Subject: Folding GPS camera quadcopter for next season

We sell leisure electronics under our own brand and need a folding GPS camera quadcopter, made for us under contract at 100,000 a year. Buyers are first-time pilots who carry it on walks. They want a live 720p picture on their phone and an aircraft that flies home by itself.

Take-off mass must stay under 250 g, so that owners remain in the lightest legal class. Folded, with its battery in, it must fit our pouch, 160 × 110 × 80 mm inside. It folds by hand and stays open in flight.

It should hover for 16 minutes on a 3.7 V pack, drawing 20 W. The pack comes out by hand, charges from a USB-C phone charger within two hours and must pass UN 38.3. Plan for 200 flights, outdoors in dry weather.

The pilot must be able to aim the camera from level to straight down during flight. Beginners fly into hedges, so the camera must take a 20 N push from ahead, and an owner must be able to change a broken blade with nothing more than a small screwdriver.

We will sell two versions. The dearer one senses obstacles all round, at least once a second. Owners of the cheaper one must be able to add this later, by hand and without tools, and the cheaper one should carry as little of its cost as possible.

Our target is US$48 ex works with battery, without the handset, and US$7 more with obstacle sensing. Processes and suppliers are your choice.

The designer's answer:

## What the brief comes down to

- **Hover.** I budget 178 g, so each rotor lifts 0.178 × 9.81 / 4 = 0.44 N.
- **Arm load.** Twice the weight at the 250 g limit gives 0.25 × 9.81 × 2 / 4 = 1.2 N a rotor. The arms are sized for this.
- **Current.** 20 W at 3.7 V is 5.4 A, so the battery needs proper blade contacts.
- **Camera push.** 20 N from ahead, shared by two supports.
- **Pouch.** The 110 mm width is the hard limit, because four arms and eight blades lie beside the body.

## Choices that set the layout

| Question | Chosen | Alternative | Why it loses |
|---|---|---|---|
| Where folded arms lie | Rear arms under the front ones | All at one height, side by side | The front hinges would move out to x = 44 mm to pass the rear motors, which makes the body about 100 mm wide instead of 56 |
| Rotor drive | Brushless motors, blades on the bell | Small brushed motors with gears | Cheaper, but 200 × 16 min is 53 h, too long for small brushes |
| Camera aim | One tilt axis, picture steadied electronically | Three-axis gimbal | Two more motors, more mass and cost |
| Obstacle sensing | One sensor turning in a plug-in turret | Fixed sensors round the hull | Every cheap aircraft would carry their openings and wiring |

## Two levels of arms

The front hinges stand at z = 31.8 mm and the rear ones at 11.3 mm. The front arms swing back 107° and the rear ones forward 117°. The rear rotors then slide under the front arms. The front legs pass outside the rear arms, so the rear arms fold first.

With the blades laid along the arms, the package is 143 mm long (camera to battery), 91 mm wide over the blades and 71 mm high over the turret.

Open, the motors stand on a 240 mm diagonal. The rotors are 124 mm across. Seen from above, the front tips pass the hood with about 3 mm to spare. A larger disc would save power, but would blow onto the hood unless the arms grew too.

## Lift from one cell

Ideal hover power for a 124 mm disc at 0.44 N is 0.44 × √(0.44 / (2 × 1.2 × 0.0121)) = 1.7 W, or 7 W for four. The 20 W allowance also has to cover blade, motor and controller losses and the electronics.

I estimate hover at 8,100 rpm. If the blades waste half their shaft power, torque is 3.4 W / 850 rad/s = 4 mN·m, against 6 rated. At 13,000 rpm it grows by (13,000 / 8,100)² to 10.3 mN·m, against 10.5 peak. That is tight and has to be tested.

The 1.8 Ah cell holds 6.7 Wh. Using 80% of it gives 16 minutes at 20 W. The contacts are rated at 15 A, so firmware limits the throttles to that. All four rotors together then lift about (55 / 20)^⅔ = 2 times the weight.

## A hinge with wires through it

The arm's root is a ring on an 8 mm post. The post continues through the ring as two horns into the top shell, so it is held at both ends. The three motor wires, 2.6 mm wide side by side, pass through the 2.8 mm slot between the horns and never show.

At 1.2 N the longer, rear arm puts 1.2 × 82 = 98 N·mm on its ring. Through the bore, two walls of 2.15 × 6 mm carry it at about 4 MPa, a tenth of what ABS bears.

A ridged acetal washer on a flat steel spring clicks into grooves under the ring. The grooves lie 0.33 mm beyond the stops, so the ridges keep pressing the arm home. I estimate 70 mN·m to start folding, against a motor reaction of 10.5, and 145 at the crest, about 2 N at the motor.

## Blades that swing and come off

Each blade pivots on its own shoulder screw, swings out under spin and gives way when it hits something. At 13,000 rpm a 0.6 g blade with its centre 29 mm from the shaft pulls 0.0006 × 0.029 × 1,361² = 32 N. Whether the screw's neck and the blade's root bear that for 200 flights still has to be worked out.

The screws are to carry a dry locking patch, because an owner would have to renew liquid thread lock. Tightened to 40 mN·m, with a patch that may add 20, a screw needs at most 60 to come loose. Finger and thumb, each pushing with 10 N on an 8 mm handle, give 10 × 8 = 80 mN·m.

## Camera under the nose

Two hollow trunnions turn in two supports. The servo sits inside the camera, with its shaft held by the left support. A 6 g camera 5 mm out of balance needs 0.3 mN·m, and the servo is rated at 3.

A push at the tilt axis acts 11.5 mm below the nose. Each support's screw sits 8.6 mm ahead of the foot's rear edge, so it sees 10 × 11.5 / 8.6 = 13 N, about 1 MPa in the plastic thread. A push on one side only can double that.

## A turret that pulls out

The sensor looks out 63.6 mm above the ground, well over the front blades. A gear motor drives the head through 10 and 18 teeth. Its 3 mN·m becomes 5.4 before losses, against a peak need of 4. A four-way slip ring lets it turn without end. Two sprung hooks and a four-pin plug join it to a socket in the roof. The cheap version carries only that socket, its lead, their connectors and a fuse, and shows an open pocket in its roof.

## Materials at 100,000 a year

| Pieces | Material | Process |
|---|---|---|
| Shells, nose bezel, button, arms, covers, tunnel, camera and its supports, battery case, most of the turret | ABS | Injection moulding |
| Light lens, windows, turret face plate | PC | Injection moulding |
| Blades, turret wheel | PA6 | Injection moulding |
| Detent washers, turret base, pinion | Acetal | Injection moulding |
| Detent springs | Stainless 301 | Blanking |
| Blade screws | C10C steel, nickel plated, with a dry locking patch (not in the model yet) | Cold heading, thread rolling, patch coating |
| Latch guard | PC sheet | Die cutting |
| Boards | FR4 | Etching, placing, reflow |

This volume pays for moulds. They ask for walls near 1.2 mm, draft, and screw bosses kept slim. The arms are open below, so one pull forms the wire channel and a cover closes it. Only the camera supports, the yoke and the lower turret head need side actions.

Motors, servo, gear motor, slip ring, cell, cameras, and the video and satellite modules are bought.

## Wires, assembly and repair

The main board floats on four silicone grommets, and only slack wires reach it, to keep vibration away from its inertial sensor. The satellite module lies under the front roof.

1. Fit the lower camera, antennas and video module in the lower shell, then the tilting camera and the battery tunnel.
2. Lay springs and washers on the posts and drop on the finished arms.
3. Solder the motor and battery wires on top of the main board while it is held clear, then screw it down.
4. Add the nose and satellite module, plug the leads and close the top shell with four screws.
5. Fit the blades, the turret and the battery.

A blade is one screw. A new arm means opening the body and unsoldering three wires.

## Check against the brief

| Target | Verdict |
|---|---|
| Under 250 g | To be tested: 178 g budgeted |
| Pouch 160 × 110 × 80 mm | Met: 143 × 91 × 71 mm, if the blades are laid along the arms |
| Folds by hand, stays open | To be tested |
| 16 min at 20 W, 3.7 V | To be tested: 16 min by calculation, with nothing in hand for extra mass |
| Pack out by hand, charged within 2 h | To be tested: the pack slides out once a fingertip presses its latch through a 12 mm opening. Charging takes 1.8 Ah / 1.6 A = 1.1 h plus the final taper |
| UN 38.3 | To be tested: the cell has a closed case, and a guard plate over the latch |
| 200 flights, dry weather | To be tested: the vents are open and nothing is sealed. The turret's gear motor has small brushes too and runs the same 53 h, in which its slip ring makes 53 × 3,600 × 2 = 380,000 turns. Their suppliers must prove that life, or longer-lived types must replace them |
| 720p picture, flight home | Camera rated 720p; link and return to be tested |
| Camera level to straight down | Met: 0 to 90° |
| 20 N on the camera | Missed below the tilt axis, and above it too once the camera is tilted down: screws and threads hold by calculation for a push at the tilt axis. A lower push also loads the servo's gears, 5 mm down with 20 × 5 = 100 mN·m against 3 rated, and the nose as a whole is unproven. A clutch between servo and left support must hold the 0.3 mN·m that the camera needs and slip within those 3. Its form, and how it keeps that grip as it wears, have to be worked out. After a slip the servo must run the camera against both stops to regain its aim. The stops, which take the push once the clutch slips, have to be tested |
| Blade change | To be tested: one cross-head screw, which by calculation takes at most 60 mN·m of the 80 that a small screwdriver gives. The factory's blade screws, and a new one with each spare blade, are to carry a dry locking patch; its grip and its loosening torque have to be tested |
| All-round sensing each second | Speed met: 720°/s is two turns a second. Detection to be tested |
| Added without tools | To be tested: it pushes in and pulls out with no tool, but the force that hooks and plug ask of a hand isn't worked out |
| US$48, and US$7 more | Not costed. The single tilt axis and plug-in turret serve it, but both prices need a full costing before release |

The weak spots are my own trades. Acetal relaxes, and the detent may fall to about half its force, that of the steel spring alone. The magnets of servo and gear motor must be calibrated out of the compass: the servo's turns with the camera, so it needs a correction for each tilt angle, and the gear motor's a fresh calibration whenever the turret is added or removed. Pulling the battery is the only hard disconnect.

I haven't yet put the servo's clutch into the model below, nor the blade screws' patch, in whose place it still has thread lock. That holds up its release.

design.py (build123d, millimetres) builds the pieces and their assembly, and ends with product, the parts list, where each made piece names the folder of its shop programs. Its other words: bodies: what moves as one, the first standing still; joins: how the copies of a body hold; joints: a tree, each at 0 in the pose drawn; after: joints that move first; holds_by: the pair that keeps a setting, or hand, or load; stops: copies that meet at the end of a range; couples: gears, screws, belts and cables; cables: drawn only; order: each copy with the way it comes from, and how far; show: about six seconds of the product at work; bends: pressed aside as the other moves; yearly: how many are made in a year; spec: the ratings, loads, sizes and flows of such a product; drives: what moves each axis; balances: it walks, flies, swims or balances. Part 1 of 3:

FILE: design.py
"""Folding GPS camera quadcopter with a plug-in obstacle turret. The nose points to -y, so the aircraft's left is +x."""

import math
from functools import cache

from build123d import *


# Mouldings and their screws
WALL = 1.2
RIB = 1.0
DRAFT = 1.0
SHUT_OFF = 3  # where the mould's halves meet in a notch
RIB_DRAFT = 0.6
PILOT_D = 1.35  # for 1.7 mm tapping screws
CLEAR_D = 1.9
BOSS_D = 3.8
HEAD_ROOM_D = 3.6
WELL_D = 5.8  # boss round a sunk screw head
SCREW_SEAT = 1.2  # plastic under a head
SPIGOT = 0.8  # a boss enters its mate so far
PRESS, GLUE_GAP = 0.03, 0.03
RIM_R = 0.4  # on the front edges of roof, camera and turret head

# Body
BELLY = 3.5
BELLY_R = 2
SEAM_FRONT = 38.5
SEAM_REAR = 18.5
SEAM_STEP = (7.5, 15)  # the seam drops between these y
NOSE_Y = -65.3
NOSE_R = 80
TAIL_Y = 69.6
HOOD_HALF = 17.3
TAIL_R = 4
ROOF = 46
EDGE_R = 3
TOP_PLAN = [(21.7, -76, 4), (26.6, -42, 100), (28.3, -11.2, 7), (HOOD_HALF, 5.8, 4), (HOOD_HALF, 42, 100), (16.3, TAIL_Y, TAIL_R)]  # x, y, corner radius
TOP_PROFILE = [(-82, 39.9), (-33, ROOF, 25), (-4, ROOF, 60), (57.5, 40.6, 10), (76, 27)]  # y, z, radius
TUB_FRONT = -42
TRAY_PROFILE = [(-82, 32.5), (-47.5, 32.5), (-42.5, 28.7), (0, 28.7)]  # underside of nose and shoulders
TRAY_END = [(30, -24), (24, -17), (17, -16)]
LUG_PLAN = [(10, 39.5), (27.3, 39.5, 1.5), (27.3, 57, 3), (23.4, 63, 6), (21.9, 67.2, 2), (16, 69.8), (10, 69.8)]
LUG_TOP = 22.6
LUG_SLOPE = 3  # the lug's front leans back so far
FOOT_D = 8
VENT_X, VENT_YS, VENT_SIZE = 13.8, (20.5, 25.8, 31.1), (2.9, 1.7)
SHELL_SCREWS = [(21.2, -39, 36), (18.6, 64.5, 15)]  # x, y, height at which the bosses meet
BUTTON_Y, BUTTON_D, BUTTON_TOP, BUTTON_FLANGE, BUTTON_FLOAT = 5, 6, 45.7, 42.6, 0.4
SWITCH_H, SWITCH_CASE_H, SWITCH_TRAVEL, PLUNGER_D = 5, 3.5, 0.25, 3.5

# Nose
BEZEL_FRONT_R, BEZEL_BACK_R = NOSE_R - 0.3, NOSE_R - 2.9
LENS_BACK_R = BEZEL_BACK_R - 0.05
BEZEL_TOP = 40.7
BEZEL_HALF = [(11.3, 35.3), (13.8, 33), (22.4, 32.8), (23.2, 34), (23.2, 39.6), (22.6, BEZEL_TOP)]  # x, z
LENS_HALF = [(12.2, 36.7), (21.2, 39.7), (21.2, BEZEL_TOP)]
EYE_RECESS = [(13.5, 35.7), (20.9, 38.3), (22.1, 38.3), (22.1, 34.1), (14.4, 34.1)]
EYE_AT, EYE_D, EYE_DEPTH = (20.3, 36.4), 2.4, 1.4
DIMPLE_COLUMNS, DIMPLE_PITCH, DIMPLE_D = 11, 2.9, 0.7
DIMPLE_LOW, DIMPLE_RISE = 1.3, 1.3  # two in a column; every second column stands half a rise higher
LIGHT_Y, LIGHT_SIZE, LIGHT_SCREW = -56.6, (35.6, 7), (15, 36)  # front of the light board; x, z of its screws
LIGHT_Z = 37.4
LIGHT_LEADS = [(-9.4, 2.1), (-11.2, 2.1)]  # wire holes in the light board
LIGHT_NOTCH = (10.5, 35.1)  # half width and floor of the gap that lights the lens

# Arms, each about its hinge with z = 0 at the underside of its ring
FRONT = dict(hinge=(21.5, -28, 31.8), angle=-25, swing=107, length=75.5, width=9, depth=3.7, step=(12.5, 19), cup=4.6, screws=(30, 56), gap=(-4.6, 4.1))
REAR = dict(hinge=(21.5, 55, 11.3), angle=32, swing=-117, length=82, width=10, depth=5.2, step=(20, 29), cup=6, screws=(36, 62), gap=(-4.5, 6.1))
RING_R, RING_H, RING_BORE, RING_PLAY = 6.2, 6, 8.1, 0.03
ROOT_FLARE = (4, 15)  # the root narrows to the arm's width between these
ARM_SHOULDER, ARM_TOP, ARM_PARTING = 5.6, 6.6, 3.6
CREASE_AT, CREASE_ANGLE, CREASE_RAMP = 15, 50, 3
CUP_R, CUP_DRAFT, CUP_EDGE_R, CUP_BLEND_R = 9.2, 4.5, 2, 9
MOTOR_SEAT = -0.1
LEG_TOP, LEG_TIP = (-1.8, 10, 5.4), (-1, 3.6, 3.2)  # middle from the motor's axis, length, width
LEG_CORE = 17
CHANNEL_START, CHANNEL_TOP, CHANNEL_NECK = 7.6, 4.8, 4.2
WIRE_SLOT = 2.8
COVER_T, COVER_WELL = 1.1, 2.7
JOURNAL_D, JOURNAL_BORE, JOURNAL_IN, JOURNAL_SEAT_D, JOURNAL_DRAFT = 8, 5, 2.4, 10.4, 0.5
POST_TOP, POST_CORE_D, HORN_TOP = 2.2, 3.4, 7.8  # the post goes on through the ring as two horns
DETENT_T, DETENT_GAP, DETENT_FLOOR, DETENT_BORE = 0.8, 0.22, -2, 8.3  # the washer lies DETENT_GAP under the ring
DETENT_KEY_R, DETENT_KEY_H, DETENT_KEY_PLAY = 2.9, 2.2, 0.04
DETENT_RIDGE, DETENT_CREST = 0.55, 0.4  # height above the ring's underside and width on top; the flanks lean 45 degrees
DETENT_LEAD = 0.33  # each groove lies so far beyond its stop: the ridges stay on its flank and press the arm onto the stop
DETENT_SPRING_T = 0.2
DETENT_SEAT = -DETENT_GAP - DETENT_T
DETENT_PAD = DETENT_SEAT - DETENT_SPRING_T
WIRE_Z, WIRE_PITCH = 2.8, 0.9  # the motor's wires where they enter the ring
SLEEVE_X, SLEEVE_SIZE = 15, (6, 3.9, 2)

# Motors and blades
BELL_D, BELL_H, MOTOR_H = 17.6, 6.5, 10.5
MOTOR_BASE_D, MOTOR_BASE_H, MOTOR_PCD, MOTOR_THREAD, MOTOR_PITCH = 14, 2, 11, 1.6, 0.35
STATOR_D, STATOR_H, STATOR_Z, TUBE_D, SHAFT_D = 15, 3, 4.4, 6, 2
BEARING_D, BEARING_H, BEARING_ZS = 5, 2.5, (0.9, 5.1)
BELL_TOP_T = 2.2
PIVOT_R = 5
ROOT_D, ROOT_H, BLADE_PLAY = 5.7, 4.5, 0.1
SHOULDER_D, SHOULDER_H, BLADE_HEAD_D, BLADE_HEAD_H, BLADE_THREAD_L = 2.5, 3.7, 4.2, 0.9, 2.2
BLADE_SCREW_NECK, RECESS_DEPTH = 1.37, 0.7  # the blank for the rolled thread
BLADE_EDGE, CAMBER = 0.5, 0.03
AEROFOIL = [(0, 0), (0.1, 0.65), (0.3, 1), (0.55, 0.85), (0.8, 0.45), (1, 0)]  # share of the chord, share of the thickness
# radius from the pivot, y of leading and trailing edge, z of both, thickness
BLADE_ROWS = [(1.5, -2.1, 2, 2.8, 1.6, 1.8), (6.5, -4, 3.3, 3.6, 0.9, 1.5), (13, -5.4, 6.6, 4.4, 0.5, 1.2), (24, -5.6, 8.4, 5.1, 0.9, 1.0),
              (36, -4.5, 8.1, 5.5, 2.3, 0.9), (48, -3.1, 5.7, 5.8, 4, 0.8), (57, -2.4, 1.7, 5.9, 5.2, 0.7)]

# Camera, about its tilt axis
TILT_Y, TILT_Z, TILT_RANGE = -57, 21, 90
CAMERA_SECTION = [(9.2, -11.8), (10, -11), (10.1, -6.4), (11.7, -4.7), (11.8, 0), (11.7, 4.7), (9.1, 7)]  # x, z
CAMERA_PROFILE = [(-9.7, 0), (-9.55, 7), (6, 7), (8.9, 4), (9, 0), (8.85, -7.8), (5, -11.8), (-5, -11.8), (-9.55, -7)]  # y, z
CAMERA_WINDOW = [(8.2, -5.2), (9.8, -3.6), (9.9, 0), (9.8, 3.7), (8.2, 5.2)]
CAMERA_VENTS, CAMERA_VENT_PITCH, CAMERA_VENT_W, CAMERA_VENT_Y = 8, 1.7, 0.6, (-6.6, -2.6)
CAMERA_SCREW = (6.9, 6, -2)
NECK_D, TRUNNION_D, TRUNNION_BORE, TRUNNION_END = 11.4, 10.35, 8.1, 18
TILT_TAB = (1.4, 2.9, -3.2)  # the stop on the left trunnion's end: its length, and y and z of its flats
DRUM_R, DRUM_X, DRUM_BORE = 6.5, (15.5, 23), 10.6
SUPPORT_ARM, SUPPORT_SCREW, SUPPORT_WAY = (-1.4, 9.2), (19.8, 0.6), (2.6, 7.2)  # y of the foot; x, y of the screw; y of the cables' notch
SUPPORT_TOP = TRAY_PROFILE[0][1] - TILT_Z
SUPPORT_RECESS = (20.9, 4.5, 2.7)  # x, z, diameter
SERVO_X, SERVO_W, SERVO_L, SERVO_SHAFT, SERVO_FLAT, SERVO_END = (-5, 8.5), 6.2, 13.5, 3, 1.1, 13
HORN_SCREW_D, HORN_PILOT_D = 1.4, 1.1
MODULE_W, MODULE_T, LENS_D, LENS_H = 8.5, 2.6, 6.5, 1.5
PANE_T = 1.1

# Turret, about its axis with z = 0 at the roof
TURRET_Y = -20.8
BASE_R, BASE_TOP, BASE_FOOT = 12.5, 6, -5
SOCKET_R, SOCKET_FLOOR = 12.65, -6.6
HOOK_W, HOOK_BARB, HOOK_CATCH, HOOK_LEAD_IN, HOOK_RELEASE = 5, 0.45, -9.2, 20, 50  # the last two are the barb's angles to the axis
DOME_R, DOME_FLAT_R = 11.7, 7
HEAD_Y, HEAD_Z, HEAD_HALF, HEAD_R, HEAD_SEAM = (-13.3, 15.7), (10.6, 24.6), 11.3, 4.4, 20
HEAD_SCREW = (4, 10.5, 15)
CHEEK_Y, CHEEK_W, CHEEK_X, CHEEK_TOP, CHEEK_SCREW_Z = 1, 9.4, 13.6, 22.2, 17.5
APERTURE_D, PLATE_BEVEL, TOP_EYE_Y, TOP_EYE_D = 4.6, 0.3, 2, 5
SPINDLE_D, SPINDLE_BORE, SPINDLE_FLAT, BUSH_D, BUSH_Z = 5, 2.2, 2.1, 7.4, (4.2, 7.2)
WHEEL_TOP = BUSH_Z[0] - 0.25
GATE_PIP = (5.6, 0)
GEAR_MODULE, PINION_TEETH, WHEEL_TEETH, GEAR_Z = 0.5, 10, 18, (-0.1, 2.35)
PINION_BACKLASH, WHEEL_BACKLASH = 0.05, 0.13
GEAR_CENTRES = GEAR_MODULE * (PINION_TEETH + WHEEL_TEETH) / 2
GEARMOTOR_D, GEARMOTOR_L, GEARMOTOR_TOP, GEARMOTOR_SHAFT = 6, 16.3, -1.7, 2
VANE_R, VANE_T, VANE_END, VANES, VANE_SPANS = 3.3, 0.7, -1.6, 6, (40, 24)  # degrees of the index vane and of the others
ENCODER_SIZE, ENCODER_GAP = (1.4, 2.26, 1.6), 1.2
SLIP_RING_D, SLIP_RING_L, SLIP_RING_TOP, SLIP_ROTOR_D, SLIP_ROTOR_TOP = 5.5, 9, -4.4, 2, 1.6
CUP_PLAN, CUP_FLOOR, CUP_WALL, CUP_PLAY = [(5.1, -11.05, 4.4), (5.1, 3.8, 1)], -20, 1.1, 0.2  # inside of the cover over motor and slip ring
TURRET_SCREW_X, TURRET_BOARD_Z, TURRET_BOARD_R, HEADER_Y, HEADER_PITCH = 8.2, -3.3, 10.5, 7.4, 2.54
HEADER_W, HEADER_SOCKET_H = 2.5, 5
TURRET_LEADS, LEAD_D, LEAD_PITCH = (4.4, -3.9), 0.6, 1.4  # the first of six holes in a row
SENSOR_Y, SENSOR_SIZE, SENSOR_CORNER, SENSOR_LEADS_Y = -6.5, (19.2, 11), 2.4, -4

# Battery, about the middle of its front lower edge
PACK_Y, PACK_Z = -3, BELLY + WALL + 0.1
PACK_L, PACK_HALF, PACK_H, PACK_SEAM, PACK_WALL = 79, 14, 18.6, 8.5, 1.0
PACK_KEY = 2.2  # the upper edges are bevelled, so the pack enters one way up only
GRIP_YS, GRIP_H = (73.6, 76.4), 1
PACK_SCREWS = [(10.2, 3.8), (10.2, PACK_L - 3.8)]
CELL_SIZE, CELL_Y, PAD_T = (25, 56, 14), 10, 2
LATCH_Y, LATCH_W, LATCH_ROOT_T, LATCH_BARB, LATCH_TRAVEL = (50.5, 64.5), 8, 1.8, 0.8, 1
LATCH_HOLE, LATCH_RIM, GUARD_T, GUARD_R = 12, 1, 1, 1
CONTACT_X, CONTACT_Z, CONTACT_LEAD_Z = 2.5, 13, 11.6
CONTACT_HALF, CONTACT_YS, CONTACT_FOOT = 6, (-5.3, -1.3), 10  # the block in the aircraft that carries the blades
PACK_SOCKET = (5.5, 1.25, 7.15)  # half width, front, back
CHARGER = Pos(0, PACK_L, 0) * Rot(0, 0, 180)  # its board and socket are drawn from the rear face inward
CHARGER_Z, CHARGER_PLAN = 4.2, [(6.9, 1.3, 0.5), (6.9, 7.2, 0.6), (12.4, 7.2, 0.5), (12.4, 11.6, 0.5)]
CHARGER_LEADS, CHARGER_LEAD_D, USB_Y = [(-7.7, 9.4), (-9.6, 9.4), (8.5, 9.4)], 0.8, 3.7

# Tunnel, boards and modules
BOARD_T = 1.0
DECK_Z, DECK_T, DECK_HALF, DECK_FRONT, DECK_WALLS = PACK_Z + PACK_H + 0.2, 1.1, 15.5, -17, (-3, 39)
DECK_SCREW = (11.3, -7.8)
SKIRT_FOOT, DECK_LEGS, WIRE_GROOVE = 17.8, (61.5, 65.2), (52, 59.6)
MAIN_Z, MAIN_HALF, MAIN_Y, MAIN_NOTCH, INLET_Y = 30, 14.5, (-17.5, 62.5), (8, -13.5), -6
MAIN_MOUNTS = [(11, -13.8), (11, 58.8)]
GROMMET_D, GROMMET_NECK, GROMMET_LIP, GROMMET_BORE, GROMMET_SQUEEZE = 5, 3.4, 1.2, 2.2, 0.2
MOUNT_SHOULDER, MOUNT_THREAD = BOARD_T + 2 * GROMMET_LIP - GROMMET_SQUEEZE, 4.5
PHASE_X, PHASE_YS, PHASE_PITCH = 12.9, (5, 44), 6
SOCKET_Y = 15.8
SOCKETS = {"Satellite": (6, 7, SOCKET_Y), "Video": (4, -1.95, SOCKET_Y), "Light": (2, -8.9, SOCKET_Y), "Turret lead": (5, -9.5, 31)}  # ways, x, y
BAROMETER_AT, RADIO_FEED = (10, 30.5), (5, 58.6)
VIDEO_Y, VIDEO_Z, VIDEO_SIZE, VIDEO_POST = -26.5, 13, (26, 24), (10.5, 9.5)
DOWN_CAMERA_Y = -26
ANTENNA_X, ANTENNA_FEED_Y, ANTENNA_L, VIDEO_ANTENNA_L = 13.6, -15, 25, 14
GPS_Y, GPS_Z, GPS_W, GPS_RAIL_X, TAPE_T = -45, 35, 18, 6.5, 0.5

SIDES = (1, -1)
ON_FLOOR = (Align.CENTER, Align.CENTER, Align.MIN)


# ---------------------------------------------------------------- shapes that the mouldings share


def lean(height, draft=DRAFT):
    return abs(height) * math.tan(math.radians(draft))


def polar(radius, angle):
    return radius * math.cos(math.radians(angle)), radius * math.sin(math.radians(angle))


def turned(point, angle):
    return tuple(a + b for a, b in zip(polar(point[0], angle), polar(point[1], angle + 90)))


def mirrored(half):
    """A closed outline from the corners on its +x side."""
    return [*half, *[(-p[0], *p[1:]) for p in reversed(half)]]


def outline(corners, inset=0.0):
    """A face through corners (x, y) or (x, y, radius), made smaller all round by inset."""
    if sum(a[0] * b[1] - a[1] * b[0] for a, b in zip(corners, [*corners[1:], corners[0]])) < 0:
        corners = corners[::-1]
    points, moved = [Vector(*c[:2]) for c in corners], []
    for k, point in enumerate(points):
        a, b = (point - points[k - 1]).normalized(), (points[(k + 1) % len(points)] - point).normalized()
        radius = corners[k][2] - inset * math.copysign(1, a.cross(b).Z) if len(corners[k]) > 2 else 0
        moved.append((point + Vector(-a.Y - b.Y, a.X + b.X) * (inset / (1 + a.dot(b))), radius))
    with BuildSketch() as sketch:
        Polygon(*[p for p, _ in moved], align=None)
        for point, radius in moved:
            if radius > 0.1:
                fillet(sketch.vertices().sort_by_distance(point)[0], radius)
    return sketch.face()


def oblong(x0, x1, y0, y1, radius=0.0, inset=0.0):
    return outline([(x0, y0, radius), (x1, y0, radius), (x1, y1, radius), (x0, y1, radius)] if radius else [(x0, y0), (x1, y0), (x1, y1), (x0, y1)], inset)


def drawn(face, start, end, draft=DRAFT, plane=Plane.XY):
    """The face extruded from start to end along the plane's normal, narrowing by the draft."""
    solid = Solid.extrude_taper(face, (0, 0, abs(end - start)), draft) if draft else Solid.extrude(face, (0, 0, abs(end - start)))
    return (solid if end > start else solid.mirror(Plane.XY)).moved(plane.location * Pos(0, 0, start))


def block(x0, x1, y0, y1, root, tip, draft=0.0, plane=Plane.XY):
    """A rib or pocket that has these sizes at its tip and grows toward its root."""
    return drawn(oblong(x0, x1, y0, y1, inset=-lean(tip - root, draft)), root, tip, draft, plane)


def peg(x, y, root, tip, d, draft=RIB_DRAFT, plane=Plane.XY):
    """A boss or cored hole that has the diameter d at its tip and grows toward its root."""
    at = Plane(plane.from_local_coords((x, y, root)), x_dir=plane.x_dir, z_dir=plane.z_dir * math.copysign(1, tip - root))
    return Solid.make_cone(d / 2 + lean(tip - root, draft), d / 2, abs(tip - root), at) if draft else Solid.make_cylinder(d / 2, abs(tip - root), at)


def along_x(corners, inset=0.0, half=60):
    return drawn(outline(corners, inset), -half, half, 0, Plane.YZ)


def along_y(corners, y0, y1, inset=0.0):
    return drawn(outline(corners, inset), -y1, -y0, 0, Plane.XZ)


def pair(*shapes):
    """The shapes and their mirror images on the other side."""
    return [*shapes, *[s.mirror(Plane.YZ) for s in shapes]]


def front_rim(solid, seam=None):
    """The edges of the face that looks straight ahead, but for the one on the seam at this height."""
    face = solid.faces().filter_by(lambda f: f.normal_at().Y < -0.99).sort_by(Axis.Y)[0]
    return [e for e in face.outer_wire().edges() if seam is None or abs(e.center().Z - seam) > 0.01]


def screw_well(x, y, outside, meet):
    """What a screw from below takes out of its well: room for the head, the shank's hole, and a seat for the boss of the other half."""
    return [peg(x, y, outside, meet - SCREW_SEAT, HEAD_ROOM_D), peg(x, y, meet - 2, meet + 1, CLEAR_D, 0), peg(x, y, meet + SPIGOT + 0.1, meet, BOSS_D + 0.15, 8)]


def pilot(x, y, mouth, bottom, plane=Plane.XY):
    return peg(x, y, mouth, bottom, PILOT_D, 0, plane)


# ---------------------------------------------------------------- body


@cache
def top_skin(inset=0.0):
    """The top shell's outer body, or the room in it, from below the seam."""
    foot = 8 - inset
    with BuildPart() as skin:
        add(drawn(outline(mirrored(TOP_PLAN), inset - lean(SEAM_FRONT - foot)), foot, ROOF + 2))
        add(along_x([*TOP_PROFILE, (TOP_PROFILE[-1][0], 0), (TOP_PROFILE[0][0], 0)], inset), mode=Mode.INTERSECT)
        flanks = [e for f in skin.faces() if abs(f.normal_at().Z) < 0.05 for e in f.edges()]
        fillet([e for f in skin.faces() if f.normal_at().Z > 0.3 for e in f.edges() if e in flanks], EDGE_R - inset)
    return skin.solid()


@cache
def lug_roof(inset=0.0):
    """The shoulder over a rear hinge."""
    front, foot = LUG_PLAN[0][1], SEAM_REAR - 2 * inset
    with BuildPart() as lug:
        add(drawn(outline(LUG_PLAN, inset - lean(SEAM_REAR - foot, 3)), foot, LUG_TOP + 1, 3))
        add(along_x([(front - 1, 10), (front - 1, SEAM_REAR - 0.5), (front + LUG_SLOPE, LUG_TOP), (80, LUG_TOP), (80, 10)], inset), mode=Mode.INTERSECT)
    return lug.solid()


def below_seam(drop=0.0):
    return along_x([(-120, SEAM_FRONT - drop), (SEAM_STEP[0], SEAM_FRONT - drop), (SEAM_STEP[1], SEAM_REAR - drop), (120, SEAM_REAR - drop), (120, -40), (-120, -40)], half=80)


def nose_drum(radius, z0=20, z1=50):
    """The nose is an arc in plan: all that lies behind the arc of this radius."""
    return Solid.make_cylinder(radius, z1 - z0, Plane((0, NOSE_Y + NOSE_R, z0)))


def battery_mouth():
    """Its upper edge holds the tunnel's tail down."""
    return block(-PACK_HALF - 0.5, PACK_HALF + 0.5, TAIL_Y - 6, TAIL_Y + 3, SEAM_REAR - 1, DECK_Z + DECK_T, SHUT_OFF)


def cup_shape(grow, top, bottom):
    """The room in the turret's cover, made larger by grow."""
    return drawn(outline(mirrored(CUP_PLAN), -grow), top, bottom, RIB_DRAFT)


def header_block(root, tip, grow=0.0, draft=0.0):
    return block(-2 * HEADER_PITCH - grow, 2 * HEADER_PITCH + grow, HEADER_Y - HEADER_W / 2 - grow, HEADER_Y + HEADER_W / 2 + grow, root, tip, draft)


def socket_room():
    """The turret's socket: its bore, the recess inside its ledge, and the pocket for its cover."""
    return [s.moved(Pos(0, TURRET_Y, ROOF)) for s in (peg(0, 0, 1, BASE_FOOT, 2 * SOCKET_R, DRAFT), peg(0, 0, BASE_FOOT + 0.1, SOCKET_FLOOR, 2 * (BASE_R - WALL) - 0.2, SHUT_OFF),
                                                      cup_shape(CUP_WALL + CUP_PLAY, BASE_FOOT + 0.1, CUP_FLOOR - CUP_WALL - CUP_PLAY))]


def socket_body():
    """The socket from inside the body: closed below, with lips for the turret's hooks and a sleeve for its connector."""
    under = SOCKET_FLOOR - WALL
    with BuildPart() as socket:
        add([peg(0, 0, 0, under, 2 * (SOCKET_R + WALL), DRAFT), cup_shape(CUP_WALL + CUP_PLAY + WALL, BASE_FOOT, CUP_FLOOR - CUP_WALL - CUP_PLAY - WALL), header_block(under + 0.1, under - 4, WALL, RIB_DRAFT)])
        add(peg(0, 0, BASE_FOOT, HOOK_CATCH, 2 * (SOCKET_R + WALL) - 0.2, DRAFT) & block(-20, 20, -HOOK_W / 2, HOOK_W / 2, BASE_FOOT, HOOK_CATCH, DRAFT) - block(-10.5, 10.5, -9, 9, 0, -30))
    return socket.solid().moved(Pos(0, TURRET_Y, ROOF))


def socket_openings():
    """The ways of the turret's hooks and pins, and the seat of the connector."""
    low, under = HOOK_CATCH - 1, SOCKET_FLOOR - WALL
    hook = peg(0, 0, low, BASE_FOOT + 0.1, 2 * SOCKET_R - 0.02) & block(10.4, 20, -HOOK_W / 2 - 0.2, HOOK_W / 2 + 0.2, low, BASE_FOOT + 0.1, RIB_DRAFT)
    return [s.moved(Pos(0, TURRET_Y, ROOF)) for s in (*pair(hook), header_block(under - 1, SOCKET_FLOOR + 0.1, -0.6), header_block(under - HEADER_SOCKET_H, under, GLUE_GAP, RIB_DRAFT))]


def top_openings():
    vents = [drawn(oblong(VENT_X - VENT_SIZE[0] / 2, VENT_X + VENT_SIZE[0] / 2, y - VENT_SIZE[1] / 2, y + VENT_SIZE[1] / 2, 0.6), 40.2, ROOF, 0) for y in VENT_YS]
    return [*pair(*vents), peg(0, BUTTON_Y, ROOF + 1, 41, BUTTON_D + 0.4, 0)]


def mid_swing(arm):
    return arm["angle"] + arm["swing"] / 2


def hinge_place(arm):
    """Its x points along the arm at half of its swing."""
    return Pos(*arm["hinge"]) * Rot(0, 0, mid_swing(arm))


def upper_journal(arm, ceiling):
    """A seat for the arm's ring. Its outer half enters the ring; its inner half takes the horns of the lower post, and stays well clear of the wires between them."""
    seat, top = RING_H + RING_PLAY, ceiling - arm["hinge"][2]
    taper = lean(top + 1 - seat, RIB_DRAFT)
    with BuildPart() as journal:
        add(peg(0, 0, seat + 1, seat - JOURNAL_IN, JOURNAL_D, 0))
        chamfer(journal.edges().sort_by(Axis.Z)[0], 0.3)
        add(peg(0, 0, top, seat, JOURNAL_SEAT_D))
        add([peg(0, 0, 0, top + 1, JOURNAL_BORE - 2 * taper), peg(0, 0, 0, top + 1, JOURNAL_D + 0.15 - 2 * taper) & block(-9, 0.05 - taper, -9, 9, 0, top + 1, RIB_DRAFT),
             block(-9, -1, -WIRE_SLOT / 2 - 1, WIRE_SLOT / 2 + 1, 0, top + 1, RIB_DRAFT)], mode=Mode.SUBTRACT)
    return journal.solid().moved(hinge_place(arm))


def make_top_shell():
    (front, rear), corner = SHELL_SCREWS, (HOOD_HALF - 2, LUG_TOP - WALL - 0.5)
    with BuildPart() as inside:
        add(pair(upper_journal(FRONT, ROOF), peg(*front[:2], ROOF, front[2], BOSS_D)))
        add(socket_body())
        add(pair(block(HOOD_HALF - WALL / 2, HOOD_HALF + WALL / 2, FRONT["hinge"][1] + 2.6, SEAM_STEP[0] - 2.5, ROOF, SEAM_FRONT + 0.1, RIB_DRAFT)))  # closes the pocket of the folded arm
        add(peg(0, BUTTON_Y, ROOF, BUTTON_FLANGE + BUTTON_FLOAT, BUTTON_D + 2.4))
        add((block(-40, 40, -90, -50, BEZEL_TOP, 50) & nose_drum(NOSE_R, -1, 60)) - nose_drum(BEZEL_BACK_R - 0.1, 10, 60))  # lies on the bezel
        add(top_skin(WALL / 2), mode=Mode.INTERSECT)
    with BuildPart() as shell:
        # the roof ends in an arc and overhangs the bezel
        add(top_skin() - (block(-40, 40, -90, -50, 0, 50) - nose_drum(NOSE_R, -1, 60)))
        fillet(front_rim(shell.part, shell.part.bounding_box().min.Z), RIM_R)
        add(pair(lug_roof()))
        add([top_skin(WALL), *pair(lug_roof(WALL)), below_seam(), battery_mouth()], mode=Mode.SUBTRACT)
        add(pair(along_y([corner, (corner[0] + 2, corner[1]), (corner[0], corner[1] + 2)], REAR["hinge"][1], WIRE_GROOVE[1] + 0.5)), mode=Mode.SUBTRACT)  # room for the rear motors' wires
        add(inside.part)
        add(pair(upper_journal(REAR, LUG_TOP - WALL / 2), peg(*rear[:2], LUG_TOP - WALL / 2, rear[2], BOSS_D)))
        add(block(-40, 40, -90, -50, 20, BEZEL_TOP + 0.1) - nose_drum(BEZEL_BACK_R - 0.1, 10, 60), mode=Mode.SUBTRACT)
        add([*socket_room(), *socket_openings(), *top_openings()], mode=Mode.SUBTRACT)
        add(pair(pilot(*front[:2], front[2] - 1, front[2] + 7.5), pilot(*rear[:2], rear[2] - 1, LUG_TOP - WALL)), mode=Mode.SUBTRACT)
    return shell.part


@cache
def tub_skin(inset=0.0):
    top = SEAM_FRONT + 1 + inset
    grow = lean(SEAM_FRONT - SEAM_REAR) + lean(top - SEAM_REAR)  # flush with the hood at the rear seam
    with BuildPart() as tub:
        add(drawn(oblong(-HOOD_HALF, HOOD_HALF, TUB_FRONT, TAIL_Y, TAIL_R, inset - grow), top, BELLY + inset))
        fillet(tub.faces().sort_by(Axis.Z)[0].edges(), BELLY_R - inset)
    return tub.solid()


@cache
def tray_skin(inset=0.0):
    """Nose and shoulders of the lower shell."""
    top = SEAM_FRONT + 1 + inset
    grow = inset - lean(top - SEAM_FRONT)
    with BuildPart() as tray:
        add(drawn(outline(mirrored(TOP_PLAN), grow), top, 26))
        add(drawn(outline(mirrored([(30, -90), *TRAY_END]), grow), top, 26), mode=Mode.INTERSECT)
        add(peg(0, NOSE_Y + NOSE_R, top, 26, 2 * (BEZEL_BACK_R - 0.1 - grow - lean(top - 26)), DRAFT), mode=Mode.INTERSECT)
        add(along_x([*TRAY_PROFILE, (0, 50), (TRAY_PROFILE[0][0], 50)], inset), mode=Mode.INTERSECT)
    return tray.solid()


@cache
def lug_floor(inset=0.0):
    top = SEAM_REAR + 1 + inset
    return drawn(outline(LUG_PLAN, inset - lean(top - SEAM_REAR)), top, BELLY + inset)


@cache
def lower_skin(inset=0.0):
    with BuildPart() as skin:
        add([tub_skin(inset), tray_skin(inset), *pair(lug_floor(inset))])
    return skin.solid()


def arm_slot(arm, draft=RIB_DRAFT):
    """What the arm sweeps through the lower shell. The slot's two ends are the stops; they lean as the arm's flanks do."""
    x, y, z = arm["hinge"]
    low, high = sorted((arm["angle"], arm["angle"] + arm["swing"]))
    flank = [(0, RING_R), (ROOT_FLARE[0], RING_R), (ROOT_FLARE[1], arm["width"] / 2), (24, arm["width"] / 2)]
    corners = [*[turned((u, -v), low) for u, v in flank], polar(32, (low + high) / 2), *[turned(p, high) for p in flank[::-1]]]
    top = z + RING_H + 3
    return [drawn(outline([(x + u, y + v) for u, v in corners], -lean(top - z - ARM_PARTING, RIB_DRAFT)), top, z - 0.3, draft), peg(x, y, top, z + DETENT_FLOOR, 2 * RING_R + 0.6, DRAFT),
            block(x + 1, x + 12, *[y + v for v in arm["gap"]], z, z + DETENT_FLOOR, SHUT_OFF)]  # where the ring's pocket breaks through, the wall ends blunt


def lower_journal(arm):
    """The hinge's post. Two horns go on through the ring into the top shell. The slot between them takes the motor's wires and, lower down, the detent washer's keys; two pads carry its spring."""
    floor, lane, over = BELLY - arm["hinge"][2], WIRE_SLOT / 2, HORN_TOP + 1
    with BuildPart() as journal:
        add(peg(0, 0, floor, HORN_TOP, JOURNAL_D - 2 * lean(HORN_TOP - POST_TOP, JOURNAL_DRAFT), JOURNAL_DRAFT))
        chamfer(journal.edges().sort_by(Axis.Z)[-1], 0.4)
        add(block(-RING_R + 0.2, RING_R - 0.2, -WALL / 2, WALL / 2, floor, DETENT_PAD, RIB_DRAFT))
        add([peg(0, 0, over, POST_TOP, JOURNAL_BORE), block(-0.05, 9, -9, 9, over, POST_TOP, RIB_DRAFT),
             block(-9, 9, -lane, lane, over, DETENT_PAD, JOURNAL_DRAFT) - peg(0, 0, DETENT_FLOOR, POST_TOP, 2 * DETENT_KEY_R - 0.3)], mode=Mode.SUBTRACT)
    return journal.solid().moved(hinge_place(arm))


def post_core(arm):
    x, y, z = arm["hinge"]
    return peg(x, y, -1, z + POST_TOP - WALL, POST_CORE_D)


def open_stop(arm, screw):
    """It backs the slot's end with the well of the nearest shell screw."""
    x, y, z = arm["hinge"]
    u, v = turned((screw[0] - x, screw[1] - y), -arm["angle"])
    backing = block(u - 1.5, u + 5.5, *sorted((v, math.copysign(RING_R - 0.8, v))), BELLY, z + ARM_PARTING, RIB_DRAFT)
    return backing.moved(Pos(x, y, 0) * Rot(0, 0, arm["angle"])) - arm_slot(arm)


def lower_rooms():
    wall_end = FRONT["hinge"][1] + RING_R + 0.5
    with BuildPart() as shoulders:
        add(tray_skin(WALL))
        add(tub_skin() & block(-30, 30, wall_end, 0, 0, SEAM_FRONT, RIB_DRAFT), mode=Mode.SUBTRACT)
    with BuildPart() as tub:
        add(tub_skin(WALL))
        add(pair(block(HOOD_HALF - 2.2, HOOD_HALF, wall_end, wall_end + 3.5, 0, SEAM_FRONT, RIB_DRAFT)), mode=Mode.SUBTRACT)  # the folded front arm stops on this rib
    return [tub.solid(), *shoulders.solids(), *pair(lug_floor(WALL))]


def lower_notches():
    """Openings that run out at the seam: for the battery, the light and the bezel's bosses."""
    x, z = LIGHT_SCREW
    return [block(-PACK_HALF - 0.2, PACK_HALF + 0.2, TAIL_Y - 6, TAIL_Y + 3, SEAM_REAR + 1, BELLY + WALL, SHUT_OFF),
            block(-LIGHT_NOTCH[0], LIGHT_NOTCH[0], NOSE_Y, LIGHT_Y - 1, SEAM_FRONT + 1, LIGHT_NOTCH[1], SHUT_OFF),
            *pair(block(x - 2.05, x + 2.05, NOSE_Y, LIGHT_Y - 0.5, SEAM_FRONT + 1, z - 2.05, SHUT_OFF))]


def video_posts():
    return [(s * VIDEO_POST[0], VIDEO_Y + t * VIDEO_POST[1]) for s, t in ((1, 1), (-1, -1), (1, -1), (-1, 1))]


def make_lower_shell():
    floor, nose_floor, catch = BELLY + WALL, TRAY_PROFILE[0][1] + WALL, PACK_Y + LATCH_Y[1] + 0.1
    with BuildPart() as inside:
        add(pair(lower_journal(FRONT), lower_journal(REAR), *[peg(x, y, BELLY, z + SPIGOT, WELL_D) for x, y, z in SHELL_SCREWS[1:]]))
        add(pair(peg(*SHELL_SCREWS[0][:2], 27, SHELL_SCREWS[0][2] + SPIGOT, WELL_D), peg(*DECK_SCREW, BELLY, DECK_Z, BOSS_D)))
        add(pair(block(DECK_SCREW[0] - WALL + 0.1, DECK_SCREW[0] + 0.1, DECK_SCREW[1] + 1.2, PACK_Y - 0.25, BELLY, PACK_Z + PACK_SEAM + 4, RIB_DRAFT)))  # the battery stops on these
        add(pair(block(MAIN_MOUNTS[0][0] - WALL / 2, MAIN_MOUNTS[0][0] + WALL / 2, MAIN_MOUNTS[0][1] + 0.5, DECK_SCREW[1] - 1.2, BELLY, DECK_Z, RIB_DRAFT)))  # under the main board's front posts
        add(pair(open_stop(FRONT, SHELL_SCREWS[0]), open_stop(REAR, SHELL_SCREWS[1])))
        add([peg(x, y, BELLY, VIDEO_Z, BOSS_D) for x, y in video_posts()])
        add(pair(block(GPS_RAIL_X - 0.6, GPS_RAIL_X + 0.6, GPS_Y - GPS_W / 2, TUB_FRONT - 0.2, 27, GPS_Z, RIB_DRAFT)))
        add(pair(block(11, 12.3, NOSE_Y, LIGHT_Y - 0.15, 30, SEAM_FRONT - 0.1, RIB_DRAFT)))  # the light board bears on these
        frame = MODULE_W / 2 + 0.1
        add(block(-frame - WALL, frame + WALL, DOWN_CAMERA_Y - frame - WALL, DOWN_CAMERA_Y + frame + WALL, BELLY, floor + 2.8) - block(-frame, frame, DOWN_CAMERA_Y - frame, DOWN_CAMERA_Y + frame, 0, 10))
        add(lower_skin(WALL / 2), mode=Mode.INTERSECT)
    with BuildPart() as shell:
        add(lower_skin())
        add(below_seam(), mode=Mode.INTERSECT)
        add([*lower_rooms(), *pair(*arm_slot(FRONT), *arm_slot(REAR)), *lower_notches()], mode=Mode.SUBTRACT)
        add(inside.part)
        add(pair(peg(*REAR["hinge"][:2], BELLY + 0.3, 0, FOOT_D - 0.6, 5)))
        add(drawn(oblong(-LATCH_HOLE / 2, LATCH_HOLE / 2, catch - LATCH_HOLE, catch, 1, -WALL - 0.6), BELLY, BELLY - LATCH_RIM, 30))  # keeps a holding hand off the battery's catch
        add(pair(post_core(FRONT), post_core(REAR)), mode=Mode.SUBTRACT)
        add(pair(*[s for x, y, z in SHELL_SCREWS for s in screw_well(x, y, BELLY - 1, z)]), mode=Mode.SUBTRACT)
        add([*pair(pilot(*DECK_SCREW, DECK_Z + 1, DECK_Z - 4.8)), *[peg(x, y, VIDEO_Z + 1, floor + 0.5, PILOT_D - 0.15) for x, y in video_posts()]], mode=Mode.SUBTRACT)
        # under the nose: screw, tenon and cable of each camera support
        add(pair(peg(SUPPORT_SCREW[0], TILT_Y + SUPPORT_SCREW[1], nose_floor + 0.1, nose_floor - 2, CLEAR_D, 0),
                 block(DRUM_X[0] + 1, DRUM_X[1] - 1.5, TILT_Y + SUPPORT_WAY[0] - 0.1, TILT_Y + SUPPORT_WAY[1] + WALL, nose_floor + 0.1, nose_floor - 2)), mode=Mode.SUBTRACT)
        # in the belly: the downward camera's eye, air slots and the battery's catch
        with BuildSketch(Plane.XY.offset(BELLY - LATCH_RIM)):
            with Locations((0, DOWN_CAMERA_Y)):
                Circle(2.2)
            with Locations((0, -14)):
                with GridLocations(3, 0, 5, 1):
                    SlotOverall(7, 1.4, rotation=90)
            with Locations((0, catch - LATCH_HOLE / 2)):
                RectangleRounded(LATCH_HOLE, LATCH_HOLE, 1)
        extrude(amount=LATCH_RIM + WALL + 0.1, mode=Mode.SUBTRACT)
    return shell.part


def key_section(grow=0.0):
    """The pack's bevelled section, seen along it and made larger by grow."""
    half, top = PACK_HALF - lean(PACK_H - PACK_SEAM), PACK_Z + PACK_H
    return outline(mirrored([(half + 6, -9), (half + 6, top - PACK_KEY - 6), (half - PACK_KEY - 3, top + 3)]), -grow)


def wire_grooves():
    """Over these slopes the rear motors' wires climb from the hinges to the main board, outside the battery's way."""
    start, end = WIRE_GROOVE
    return pair(block(9, 20, start, end, DECK_Z + DECK_T + 0.1, DECK_Z - 3, SHUT_OFF) - drawn(key_section(1.1), -end - 1, -start + 1, 0, Plane.XZ))


def make_battery_tunnel():
    side, tail = PACK_HALF + 0.2, TAIL_Y - 0.2
    plan = [(4, INLET_Y - 1), (4, -9.7), (7.8, -9.7), (7.8, DECK_FRONT, 1), (DECK_HALF - 1.5, DECK_FRONT, 2), (DECK_HALF - 1.5, DECK_WALLS[0] - 3), (DECK_HALF + 0.1, DECK_WALLS[0] - 1.4),
            (DECK_HALF + 0.1, 40), (side + 0.97, 42), (side + 0.97, DECK_LEGS[0] - 1.2), (DECK_HALF, DECK_LEGS[0] - 0.4), (DECK_HALF, DECK_LEGS[1] + 0.3), (side + 0.1, DECK_LEGS[1] + 0.8), (side + 0.1, tail)]
    front, back = (PACK_Y + y for y in CONTACT_YS)
    with BuildPart() as tunnel:
        extrude(outline(mirrored(plan)).moved(Pos(0, 0, DECK_Z)), amount=DECK_T)
        # walls and rear legs stand on the belly; between them a skirt passes over each hinge
        add(pair(block(side + 0.2, side + 1.1, *DECK_WALLS, DECK_Z + 0.1, BELLY + WALL, 0.55), block(side + 0.15, side + 1.05, *DECK_LEGS, DECK_Z + 0.1, BELLY + WALL, 0.55),
                 block(side, side + 0.9, DECK_WALLS[1] - 0.5, DECK_LEGS[0] + 0.5, DECK_Z + 0.1, SKIRT_FOOT, 0.55)))
        # gussets fill the pack's bevels from the mouth on
        bevels = drawn(key_section(0.2), -tail - 1, 0, 0, Plane.XZ)
        add(pair(*[block(9, side + 0.1, WIRE_GROOVE[0] - 1.5, end, DECK_Z, DECK_Z - depth) - bevels for end, depth in ((DECK_LEGS[0] + 1, 2.5), (tail, 1.9))]))
        add(wire_grooves(), mode=Mode.SUBTRACT)
        add(pair(*[peg(x, y, DECK_Z, MAIN_Z - GROMMET_LIP, BOSS_D) for x, y in MAIN_MOUNTS]))
        add(pair(*[pilot(x, y, MAIN_Z, DECK_Z - 2) for x, y in MAIN_MOUNTS]), mode=Mode.SUBTRACT)
        # two channels take the push and pull on the contact block
        add(pair(block(4.3, CONTACT_HALF + 1.1, front - 1.1, back + 1.05, DECK_Z, PACK_Z + CONTACT_FOOT, 0.55)))
        add(block(-CONTACT_HALF - GLUE_GAP, CONTACT_HALF + GLUE_GAP, front - GLUE_GAP, back + GLUE_GAP, PACK_Z, DECK_Z, 0.55), mode=Mode.SUBTRACT)
        with BuildSketch(Plane.XY.offset(DECK_Z)):
            with Locations(DECK_SCREW, (-DECK_SCREW[0], DECK_SCREW[1])):
                Circle(CLEAR_D / 2)
            with Locations((0, 15), (0, 33)):
                RectangleRounded(19, 13, 3)
            with Locations((0, 54)):
                RectangleRounded(12, 18, 3)
        extrude(amount=DECK_T, mode=Mode.SUBTRACT)
    return tunnel.part


def nose_band(half, front, back, inset=0.0):
    """An outline, seen from ahead, cut from the nose's arc between two radii."""
    return (along_y(half, NOSE_Y - 1, LIGHT_Y + 2, inset) & nose_drum(front)) - nose_drum(back)


def make_nose_bezel():
    x, z = LIGHT_SCREW
    with BuildPart() as bezel:
        add(nose_band(mirrored(BEZEL_HALF), BEZEL_FRONT_R, BEZEL_BACK_R))
        add(along_y(mirrored([*LENS_HALF[:2], (LENS_HALF[2][0], BEZEL_TOP + 1)]), NOSE_Y - 1, LIGHT_Y), mode=Mode.SUBTRACT)
        # corner recesses, each with a dummy eye
        recess = nose_band(EYE_RECESS, NOSE_R, BEZEL_FRONT_R - EYE_DEPTH) - (peg(*EYE_AT, 55, 66, EYE_D, 0, Plane.XZ) & nose_drum(BEZEL_FRONT_R - 0.5))
        add(pair(recess), mode=Mode.SUBTRACT)
        add(pair(peg(x, z, -NOSE_Y, -LIGHT_Y, BOSS_D, plane=Plane.XZ) & nose_drum(BEZEL_BACK_R)))
        add(pair(pilot(x, z, -LIGHT_Y - 1, -LIGHT_Y + 4.5, Plane.XZ)), mode=Mode.SUBTRACT)
    return bezel.part


def make_light_lens():
    low = LENS_HALF[0][1]
    with BuildPart() as lens:
        add(nose_band(mirrored([*LENS_HALF[:2], (LENS_HALF[2][0], BEZEL_TOP + 0.08)]), BEZEL_FRONT_R, LENS_BACK_R, 0.06))
        # a lip behind the bezel keeps it in
        add(nose_band(mirrored([(LIGHT_NOTCH[0] - 0.2, low - 1), (LIGHT_NOTCH[0] - 0.2, low + 1.4)]), LENS_BACK_R, LENS_BACK_R - PANE_T))
        dimples = [(DIMPLE_PITCH * (k - (DIMPLE_COLUMNS - 1) / 2), low + DIMPLE_LOW + DIMPLE_RISE * (row + (k + 1) % 2 / 2)) for k in range(DIMPLE_COLUMNS) for row in (0, 1)]
        add([peg(u, v, -NOSE_Y, math.sqrt(BEZEL_FRONT_R**2 - u * u) - NOSE_Y - NOSE_R - 0.3, DIMPLE_D - 0.3, 25, Plane.XZ) for u, v in dimples], mode=Mode.SUBTRACT)
    return lens.part


def make_power_button():
    """It is pressed onto the switch's plunger, and so stands ready for the top shell."""
    switch_top, flange = MAIN_Z + BOARD_T + SWITCH_H, BUTTON_FLANGE
    with BuildPart() as button:
        add([peg(0, 0, flange - 0.1, BUTTON_TOP, BUTTON_D - 0.1), peg(0, 0, flange, flange - RIB, BUTTON_D + 2, 0), peg(0, 0, flange - 0.5, switch_top - 1, BUTTON_D - 0.6)])
        fillet(button.edges().sort_by(Axis.Z)[-1], 0.5)
        add([peg(0, 0, switch_top - 2, BUTTON_TOP - 1.5, 2.6), peg(0, 0, switch_top - 2, switch_top, PLUNGER_D - PRESS, 0)], mode=Mode.SUBTRACT)
    return button.part


# ---------------------------------------------------------------- arms and rotors


def arm_underside(arm):
    length = arm["length"]
    return [(-10, 0), (arm["step"][0], 0), (arm["step"][1], -arm["depth"]), (length - 14, -arm["depth"]), (length - 9, -arm["cup"]), (length + 12, -arm["cup"])]


def cup_body(arm):
    """The motor's cup from outside; it blends into the arm's flanks."""
    length, neck = arm["length"], arm["width"] / 2 - 0.3
    with BuildSketch() as plan:
        with Locations((length, 0)):
            Circle(CUP_R)
        add(oblong(length - 2 * CUP_R, length, -neck, neck))
        fillet([v for v in plan.vertices() if length - CUP_R < v.X < length], CUP_BLEND_R)
    with BuildPart() as cup:
        add(drawn(plan.face(), ARM_PARTING, -arm["cup"], CUP_DRAFT))
        fillet([e for e in cup.faces().sort_by(Axis.Z)[0].edges() if e.center().X > length - 2 * CUP_R + 1.5], CUP_EDGE_R)
        add(along_y([*arm_underside(arm), (length + 12, 10), (-10, 10)], -10, 10), mode=Mode.INTERSECT)
    return cup.solid()


def cup_room(arm, inset=WALL, bottom=None):
    bottom = -arm["cup"] + inset if bottom is None else bottom
    top = ARM_PARTING + 2 * inset
    with BuildPart() as cup:
        add(peg(arm["length"], 0, top, bottom, 2 * (CUP_R - inset - lean(ARM_PARTING - bottom, CUP_DRAFT)), CUP_DRAFT))
        fillet(cup.edges().sort_by(Axis.Z)[0], CUP_EDGE_R - inset)
    return cup.solid()


def channel_plan(arm, inset):
    """The wire way from below. It is narrow in the root, where the arm bends most."""
    half = arm["width"] / 2 - WALL - 0.15
    flank = [(CHANNEL_START, CHANNEL_NECK / 2), (arm["step"][0] + 2, CHANNEL_NECK / 2), (arm["step"][1] + 1, half), (arm["length"] - CUP_R + 3, half)]
    return outline([*[(u, -v) for u, v in flank], *flank[::-1]], inset)


def arm_channel(arm):
    """The wire way: from the ring's bore, along the arm, and through a window into the motor's cup."""
    length, foot, top = arm["length"], -arm["cup"] - 1, CHANNEL_TOP + 0.4
    with BuildPart() as channel:
        add(drawn(channel_plan(arm, -lean(top - foot, RIB_DRAFT)), foot, top, RIB_DRAFT))
        add([block(0, 24, -9, 9, 9, CHANNEL_TOP), block(length - CUP_R - WALL - 0.1, length, -9, 9, 9, ARM_PARTING - WALL, DRAFT), cup_room(arm, WALL, foot - 2)], mode=Mode.SUBTRACT)
        add(block(0, CHANNEL_START + 1, -WIRE_SLOT / 2, WIRE_SLOT / 2, foot, RING_H - JOURNAL_IN - 0.2, RIB_DRAFT))
    return channel.solid()


def leg_section(size, z, inset=0.0):
    middle, long, wide = size
    x = FRONT["length"] + middle
    return oblong(x - long / 2, x + long / 2, -wide / 2, wide / 2, 1.5, inset).moved(Pos(0, 0, z))


def leg_core():
    share = LEG_CORE / (FRONT["hinge"][2] - FRONT["cup"])
    lower = [a + (b - a) * share for a, b in zip(LEG_TOP, LEG_TIP)]
    return Solid.make_loft([leg_section(LEG_TOP, -FRONT["cup"] + WALL + 0.1, 1.1).outer_wire(), leg_section(lower, -FRONT["cup"] - LEG_CORE, 1.1).outer_wire()], ruled=True)


def motor_screw_places(arm):
    return [(arm["length"] + u, v) for u, v in (polar(MOTOR_PCD / 2, a) for a in (0, 120, 240))]

def motor_screw_wells(arm):
    return [peg(x, y, -arm["cup"] - 0.1, MOTOR_SEAT - SCREW_SEAT, HEAD_ROOM_D - 0.2) for x, y in motor_screw_places(arm)]


def ridge_section(foot):
    return mirrored([(DETENT_CREST / 2 + DETENT_RIDGE - foot, foot), (DETENT_CREST / 2, DETENT_RIDGE)])


@cache
def left_arm(front):
    arm = FRONT if front else REAR
    length, half, bottom = arm["length"], arm["width"] / 2, -arm["cup"]
    with BuildSketch() as plan:
        flank = [(0, RING_R), (ROOT_FLARE[0], RING_R), (ROOT_FLARE[1], half), (length, half)]
        Polygon(*[(u, -v) for u, v in flank], *flank[::-1], align=None)
        Circle(RING_R)
    with BuildPart() as part:
        # the beam: drafted both ways from the parting, with bevelled top edges and a low ridge
        add([drawn(plan.face(), ARM_PARTING, ARM_TOP), drawn(plan.face(), ARM_PARTING, bottom - 1, RIB_DRAFT)])
        chamfer(part.faces().sort_by(Axis.Z)[-1].edges(), ARM_TOP - ARM_SHOULDER)
        add(along_x([(-10, ARM_TOP - 0.75), (0, ARM_TOP - 0.01), (10, ARM_TOP - 0.75), (10, -10), (-10, -10)], half=100), mode=Mode.INTERSECT)
        add(along_y([*arm_underside(arm), (length + 12, 10), (-10, 10)], -10, 10), mode=Mode.INTERSECT)
        # the root is flat up to a slanted crease
        root = along_y([(-40, RING_H), (0, RING_H), (CREASE_RAMP, ARM_TOP + 0.1), (CREASE_RAMP, 10), (-40, 10)], -30, 30)
        add(root.moved(Pos(CREASE_AT, 0, 0) * Rot(0, 0, -CREASE_ANGLE)), mode=Mode.SUBTRACT)
        add(peg(length, 0, ARM_TOP + 1, ARM_PARTING, 2 * CUP_R + 0.2, DRAFT), mode=Mode.SUBTRACT)
        add(cup_body(arm))
        if front:
            loft([leg_section(LEG_TOP, bottom + 0.1), leg_section(LEG_TIP, -arm["hinge"][2])], ruled=True)
            chamfer(part.faces().sort_by(Axis.Z)[0].edges(), 0.5)
        # hollow
        add([cup_room(arm), arm_channel(arm), *[peg(0, 0, end, ARM_PARTING, RING_BORE, 0.5) for end in (-1, RING_H + 1)]], mode=Mode.SUBTRACT)
        add([peg(x, y, bottom + WALL / 2, MOTOR_SEAT, WELL_D - 0.4) & cup_room(arm, WALL / 2) for x, y in motor_screw_places(arm)])
        add([*motor_screw_wells(arm), *[peg(x, y, -2, 1, MOTOR_THREAD + 0.3, 0) for x, y in motor_screw_places(arm)]], mode=Mode.SUBTRACT)
        if front:
            add(leg_core(), mode=Mode.SUBTRACT)
        well = -arm["depth"] + COVER_WELL
        add([peg(x, 0, CHANNEL_TOP + 0.6, well, BOSS_D - 0.3) for x in arm["screws"]])
        add([block(x - RIB / 2, x + RIB / 2, -half + WALL / 2, half - WALL / 2, CHANNEL_TOP + 0.6, ARM_PARTING + 0.2, 3) for x in (*arm["screws"], sum(arm["screws"]) / 2)])
        add([pilot(x, 0, well - 1, well + 4.8) for x in arm["screws"]], mode=Mode.SUBTRACT)
        # detent grooves under the ring, for the open and the folded position
        groove = drawn(outline(ridge_section(-0.1), -0.015), 3, RING_R + 0.3, 0, Plane.YZ)
        add([groove.moved(Rot(0, 0, s * 90 + t * abs(arm["swing"]) / 2) * Pos(0, t * DETENT_LEAD, 0)) for s in SIDES for t in SIDES], mode=Mode.SUBTRACT)
    return part.part


def make_front_left_arm():
    return left_arm(True)


def make_front_right_arm():
    return mirror(left_arm(True), Plane.XZ)


def make_rear_left_arm():
    return left_arm(False)


def make_rear_right_arm():
    return mirror(left_arm(False), Plane.XZ)


def arm_cover(arm):
    underside, well = arm_underside(arm), -arm["depth"] + COVER_WELL
    with BuildPart() as cover:
        add(along_y([*underside, *[(x + (0.4 if 0 < k < 3 else 0), z + COVER_T) for k, (x, z) in enumerate(underside)][::-1]], -9, 9))
        add(drawn(channel_plan(arm, 0.05), -9, 9, 0) & block(0, arm["length"] - CUP_R + 1.2, -9, 9, -9, 9), mode=Mode.INTERSECT)
        add([peg(x, 0, -arm["depth"] + 0.5, well, WELL_D - 0.3) for x in arm["screws"]])
        add([s for x in arm["screws"] for s in screw_well(x, 0, -arm["depth"] - 1, well)[:2]], mode=Mode.SUBTRACT)
    return cover.part


def make_front_arm_cover():
    return arm_cover(FRONT)


def make_rear_arm_cover():
    return arm_cover(REAR)


def make_wire_sleeve():
    """It grips a motor's three wires and hangs under the roof of their channel."""
    length, width, height = SLEEVE_SIZE
    with BuildPart() as sleeve:
        with BuildSketch(Plane.YZ):
            with Locations((0, -height / 2)):
                SlotOverall(width, height)
                SlotOverall(width - 1.1, height - 1.1, mode=Mode.SUBTRACT)
        extrude(amount=length / 2, both=True)
    return sleeve.part


def make_detent_washer():
    """It lies on its spring, and both are bent down between the two pads along x while its ridges ride from groove to groove. Two keys hold it on the post."""
    key = WIRE_SLOT - DETENT_KEY_PLAY
    with BuildPart() as washer:
        with BuildSketch():
            Circle(RING_R - 0.1)
            Circle(DETENT_BORE / 2, mode=Mode.SUBTRACT)
            with PolarLocations(DETENT_KEY_R + 1, 2):
                Rectangle(2, key)
        extrude(amount=DETENT_T)
        add(pair(block(DETENT_KEY_R, DETENT_KEY_R + DETENT_T, -key / 2, key / 2, 0, DETENT_KEY_H)))
        ridge = drawn(outline(ridge_section(-DETENT_GAP)), JOURNAL_D / 2 + 0.3, RING_R - 0.3, 0, Plane.YZ)
        add([ridge.moved(Pos(0, 0, -DETENT_SEAT) * Rot(0, 0, 90 * s)) for s in SIDES])
    return washer.part


def make_detent_spring():
    """It is flat as stamped; the washer's ridges, which stand into the arm's grooves, bend it. It gives the detent its force, and doesn't creep as the acetal does."""
    with BuildPart() as spring:
        Cylinder(RING_R - 0.1, DETENT_SPRING_T, align=ON_FLOOR)
        Hole(DETENT_BORE / 2)
    return spring.part


def blade_line(row, face):
    """Points across the blade from its leading edge: on the upper face (1), the mean line (0) or the lower face (-1)."""
    radius, lead, trail, lead_z, trail_z, thick = row
    return [Vector(radius, lead + (trail - lead) * s, lead_z + (trail_z - lead_z) * s + 4 * CAMBER * (trail - lead) * s * (1 - s) + face * (BLADE_EDGE + (thick - BLADE_EDGE) * t) / 2) for s, t in AEROFOIL]


def blade_section(row):
    upper, lower = blade_line(row, 1), blade_line(row, -1)
    steps = [s for s, _ in AEROFOIL]
    return Face(Wire([Edge.make_spline(upper, parameters=steps), Edge.make_line(upper[-1], lower[-1]), Edge.make_spline(lower, parameters=steps), Edge.make_line(lower[0], upper[0])]))


@cache
def make_clockwise_blade():
    with BuildPart() as blade:
        loft([blade_section(row) for row in BLADE_ROWS])
        Cylinder(ROOT_D / 2, ROOT_H, align=ON_FLOOR)
        with Locations((0, 0, ROOT_H)):
            CounterBoreHole(SHOULDER_D / 2 + BLADE_PLAY, BLADE_HEAD_D / 2 + BLADE_PLAY, ROOT_H - SHOULDER_H + 2 * BLADE_PLAY, ROOT_H)
    return blade.part


def make_counterclockwise_blade():
    return mirror(make_clockwise_blade(), Plane.XZ)


def cross_recess():
    arm, half = 1, 0.22
    return [turned(p, a) for a in (0, 90, 180, 270) for p in ((arm, -half), (arm, half), (half, half))]


def blade_screw_head():
    """Radius and height from the shoulder up."""
    top = SHOULDER_H + BLADE_HEAD_H
    return [(SHOULDER_D / 2, 0), (SHOULDER_D / 2, SHOULDER_H), (BLADE_HEAD_D / 2, SHOULDER_H), (BLADE_HEAD_D / 2, top - 0.2), (BLADE_HEAD_D / 2 - 0.2, top), (0, top)]


def make_blade_screw():
    """The shoulder bears on the bell and leaves the blade free to swing. It goes in with thread lock."""
    top = SHOULDER_H + BLADE_HEAD_H
    with BuildPart() as screw:
        with BuildSketch(Plane.XZ):
            Polygon((0, -BLADE_THREAD_L), (MOTOR_THREAD / 2 - 0.2, -BLADE_THREAD_L), (MOTOR_THREAD / 2, 0.2 - BLADE_THREAD_L), (MOTOR_THREAD / 2, -MOTOR_PITCH),
                    (BLADE_SCREW_NECK / 2, -MOTOR_PITCH), (BLADE_SCREW_NECK / 2, 0), *blade_screw_head(), align=None)
        revolve(axis=Axis.Z)
        extrude(outline(cross_recess()).moved(Pos(0, 0, top)), amount=-RECESS_DEPTH, mode=Mode.SUBTRACT)
    return screw.part


def make_motor_base():
    with BuildPart() as base:
        Cylinder(MOTOR_BASE_D / 2, MOTOR_BASE_H, align=ON_FLOOR)
        Cylinder(TUBE_D / 2, BEARING_ZS[1] + BEARING_H, align=ON_FLOOR)
        Hole(BEARING_D / 2)
        with PolarLocations(MOTOR_PCD / 2, 3):
            Hole(MOTOR_THREAD / 2)
    return base.part
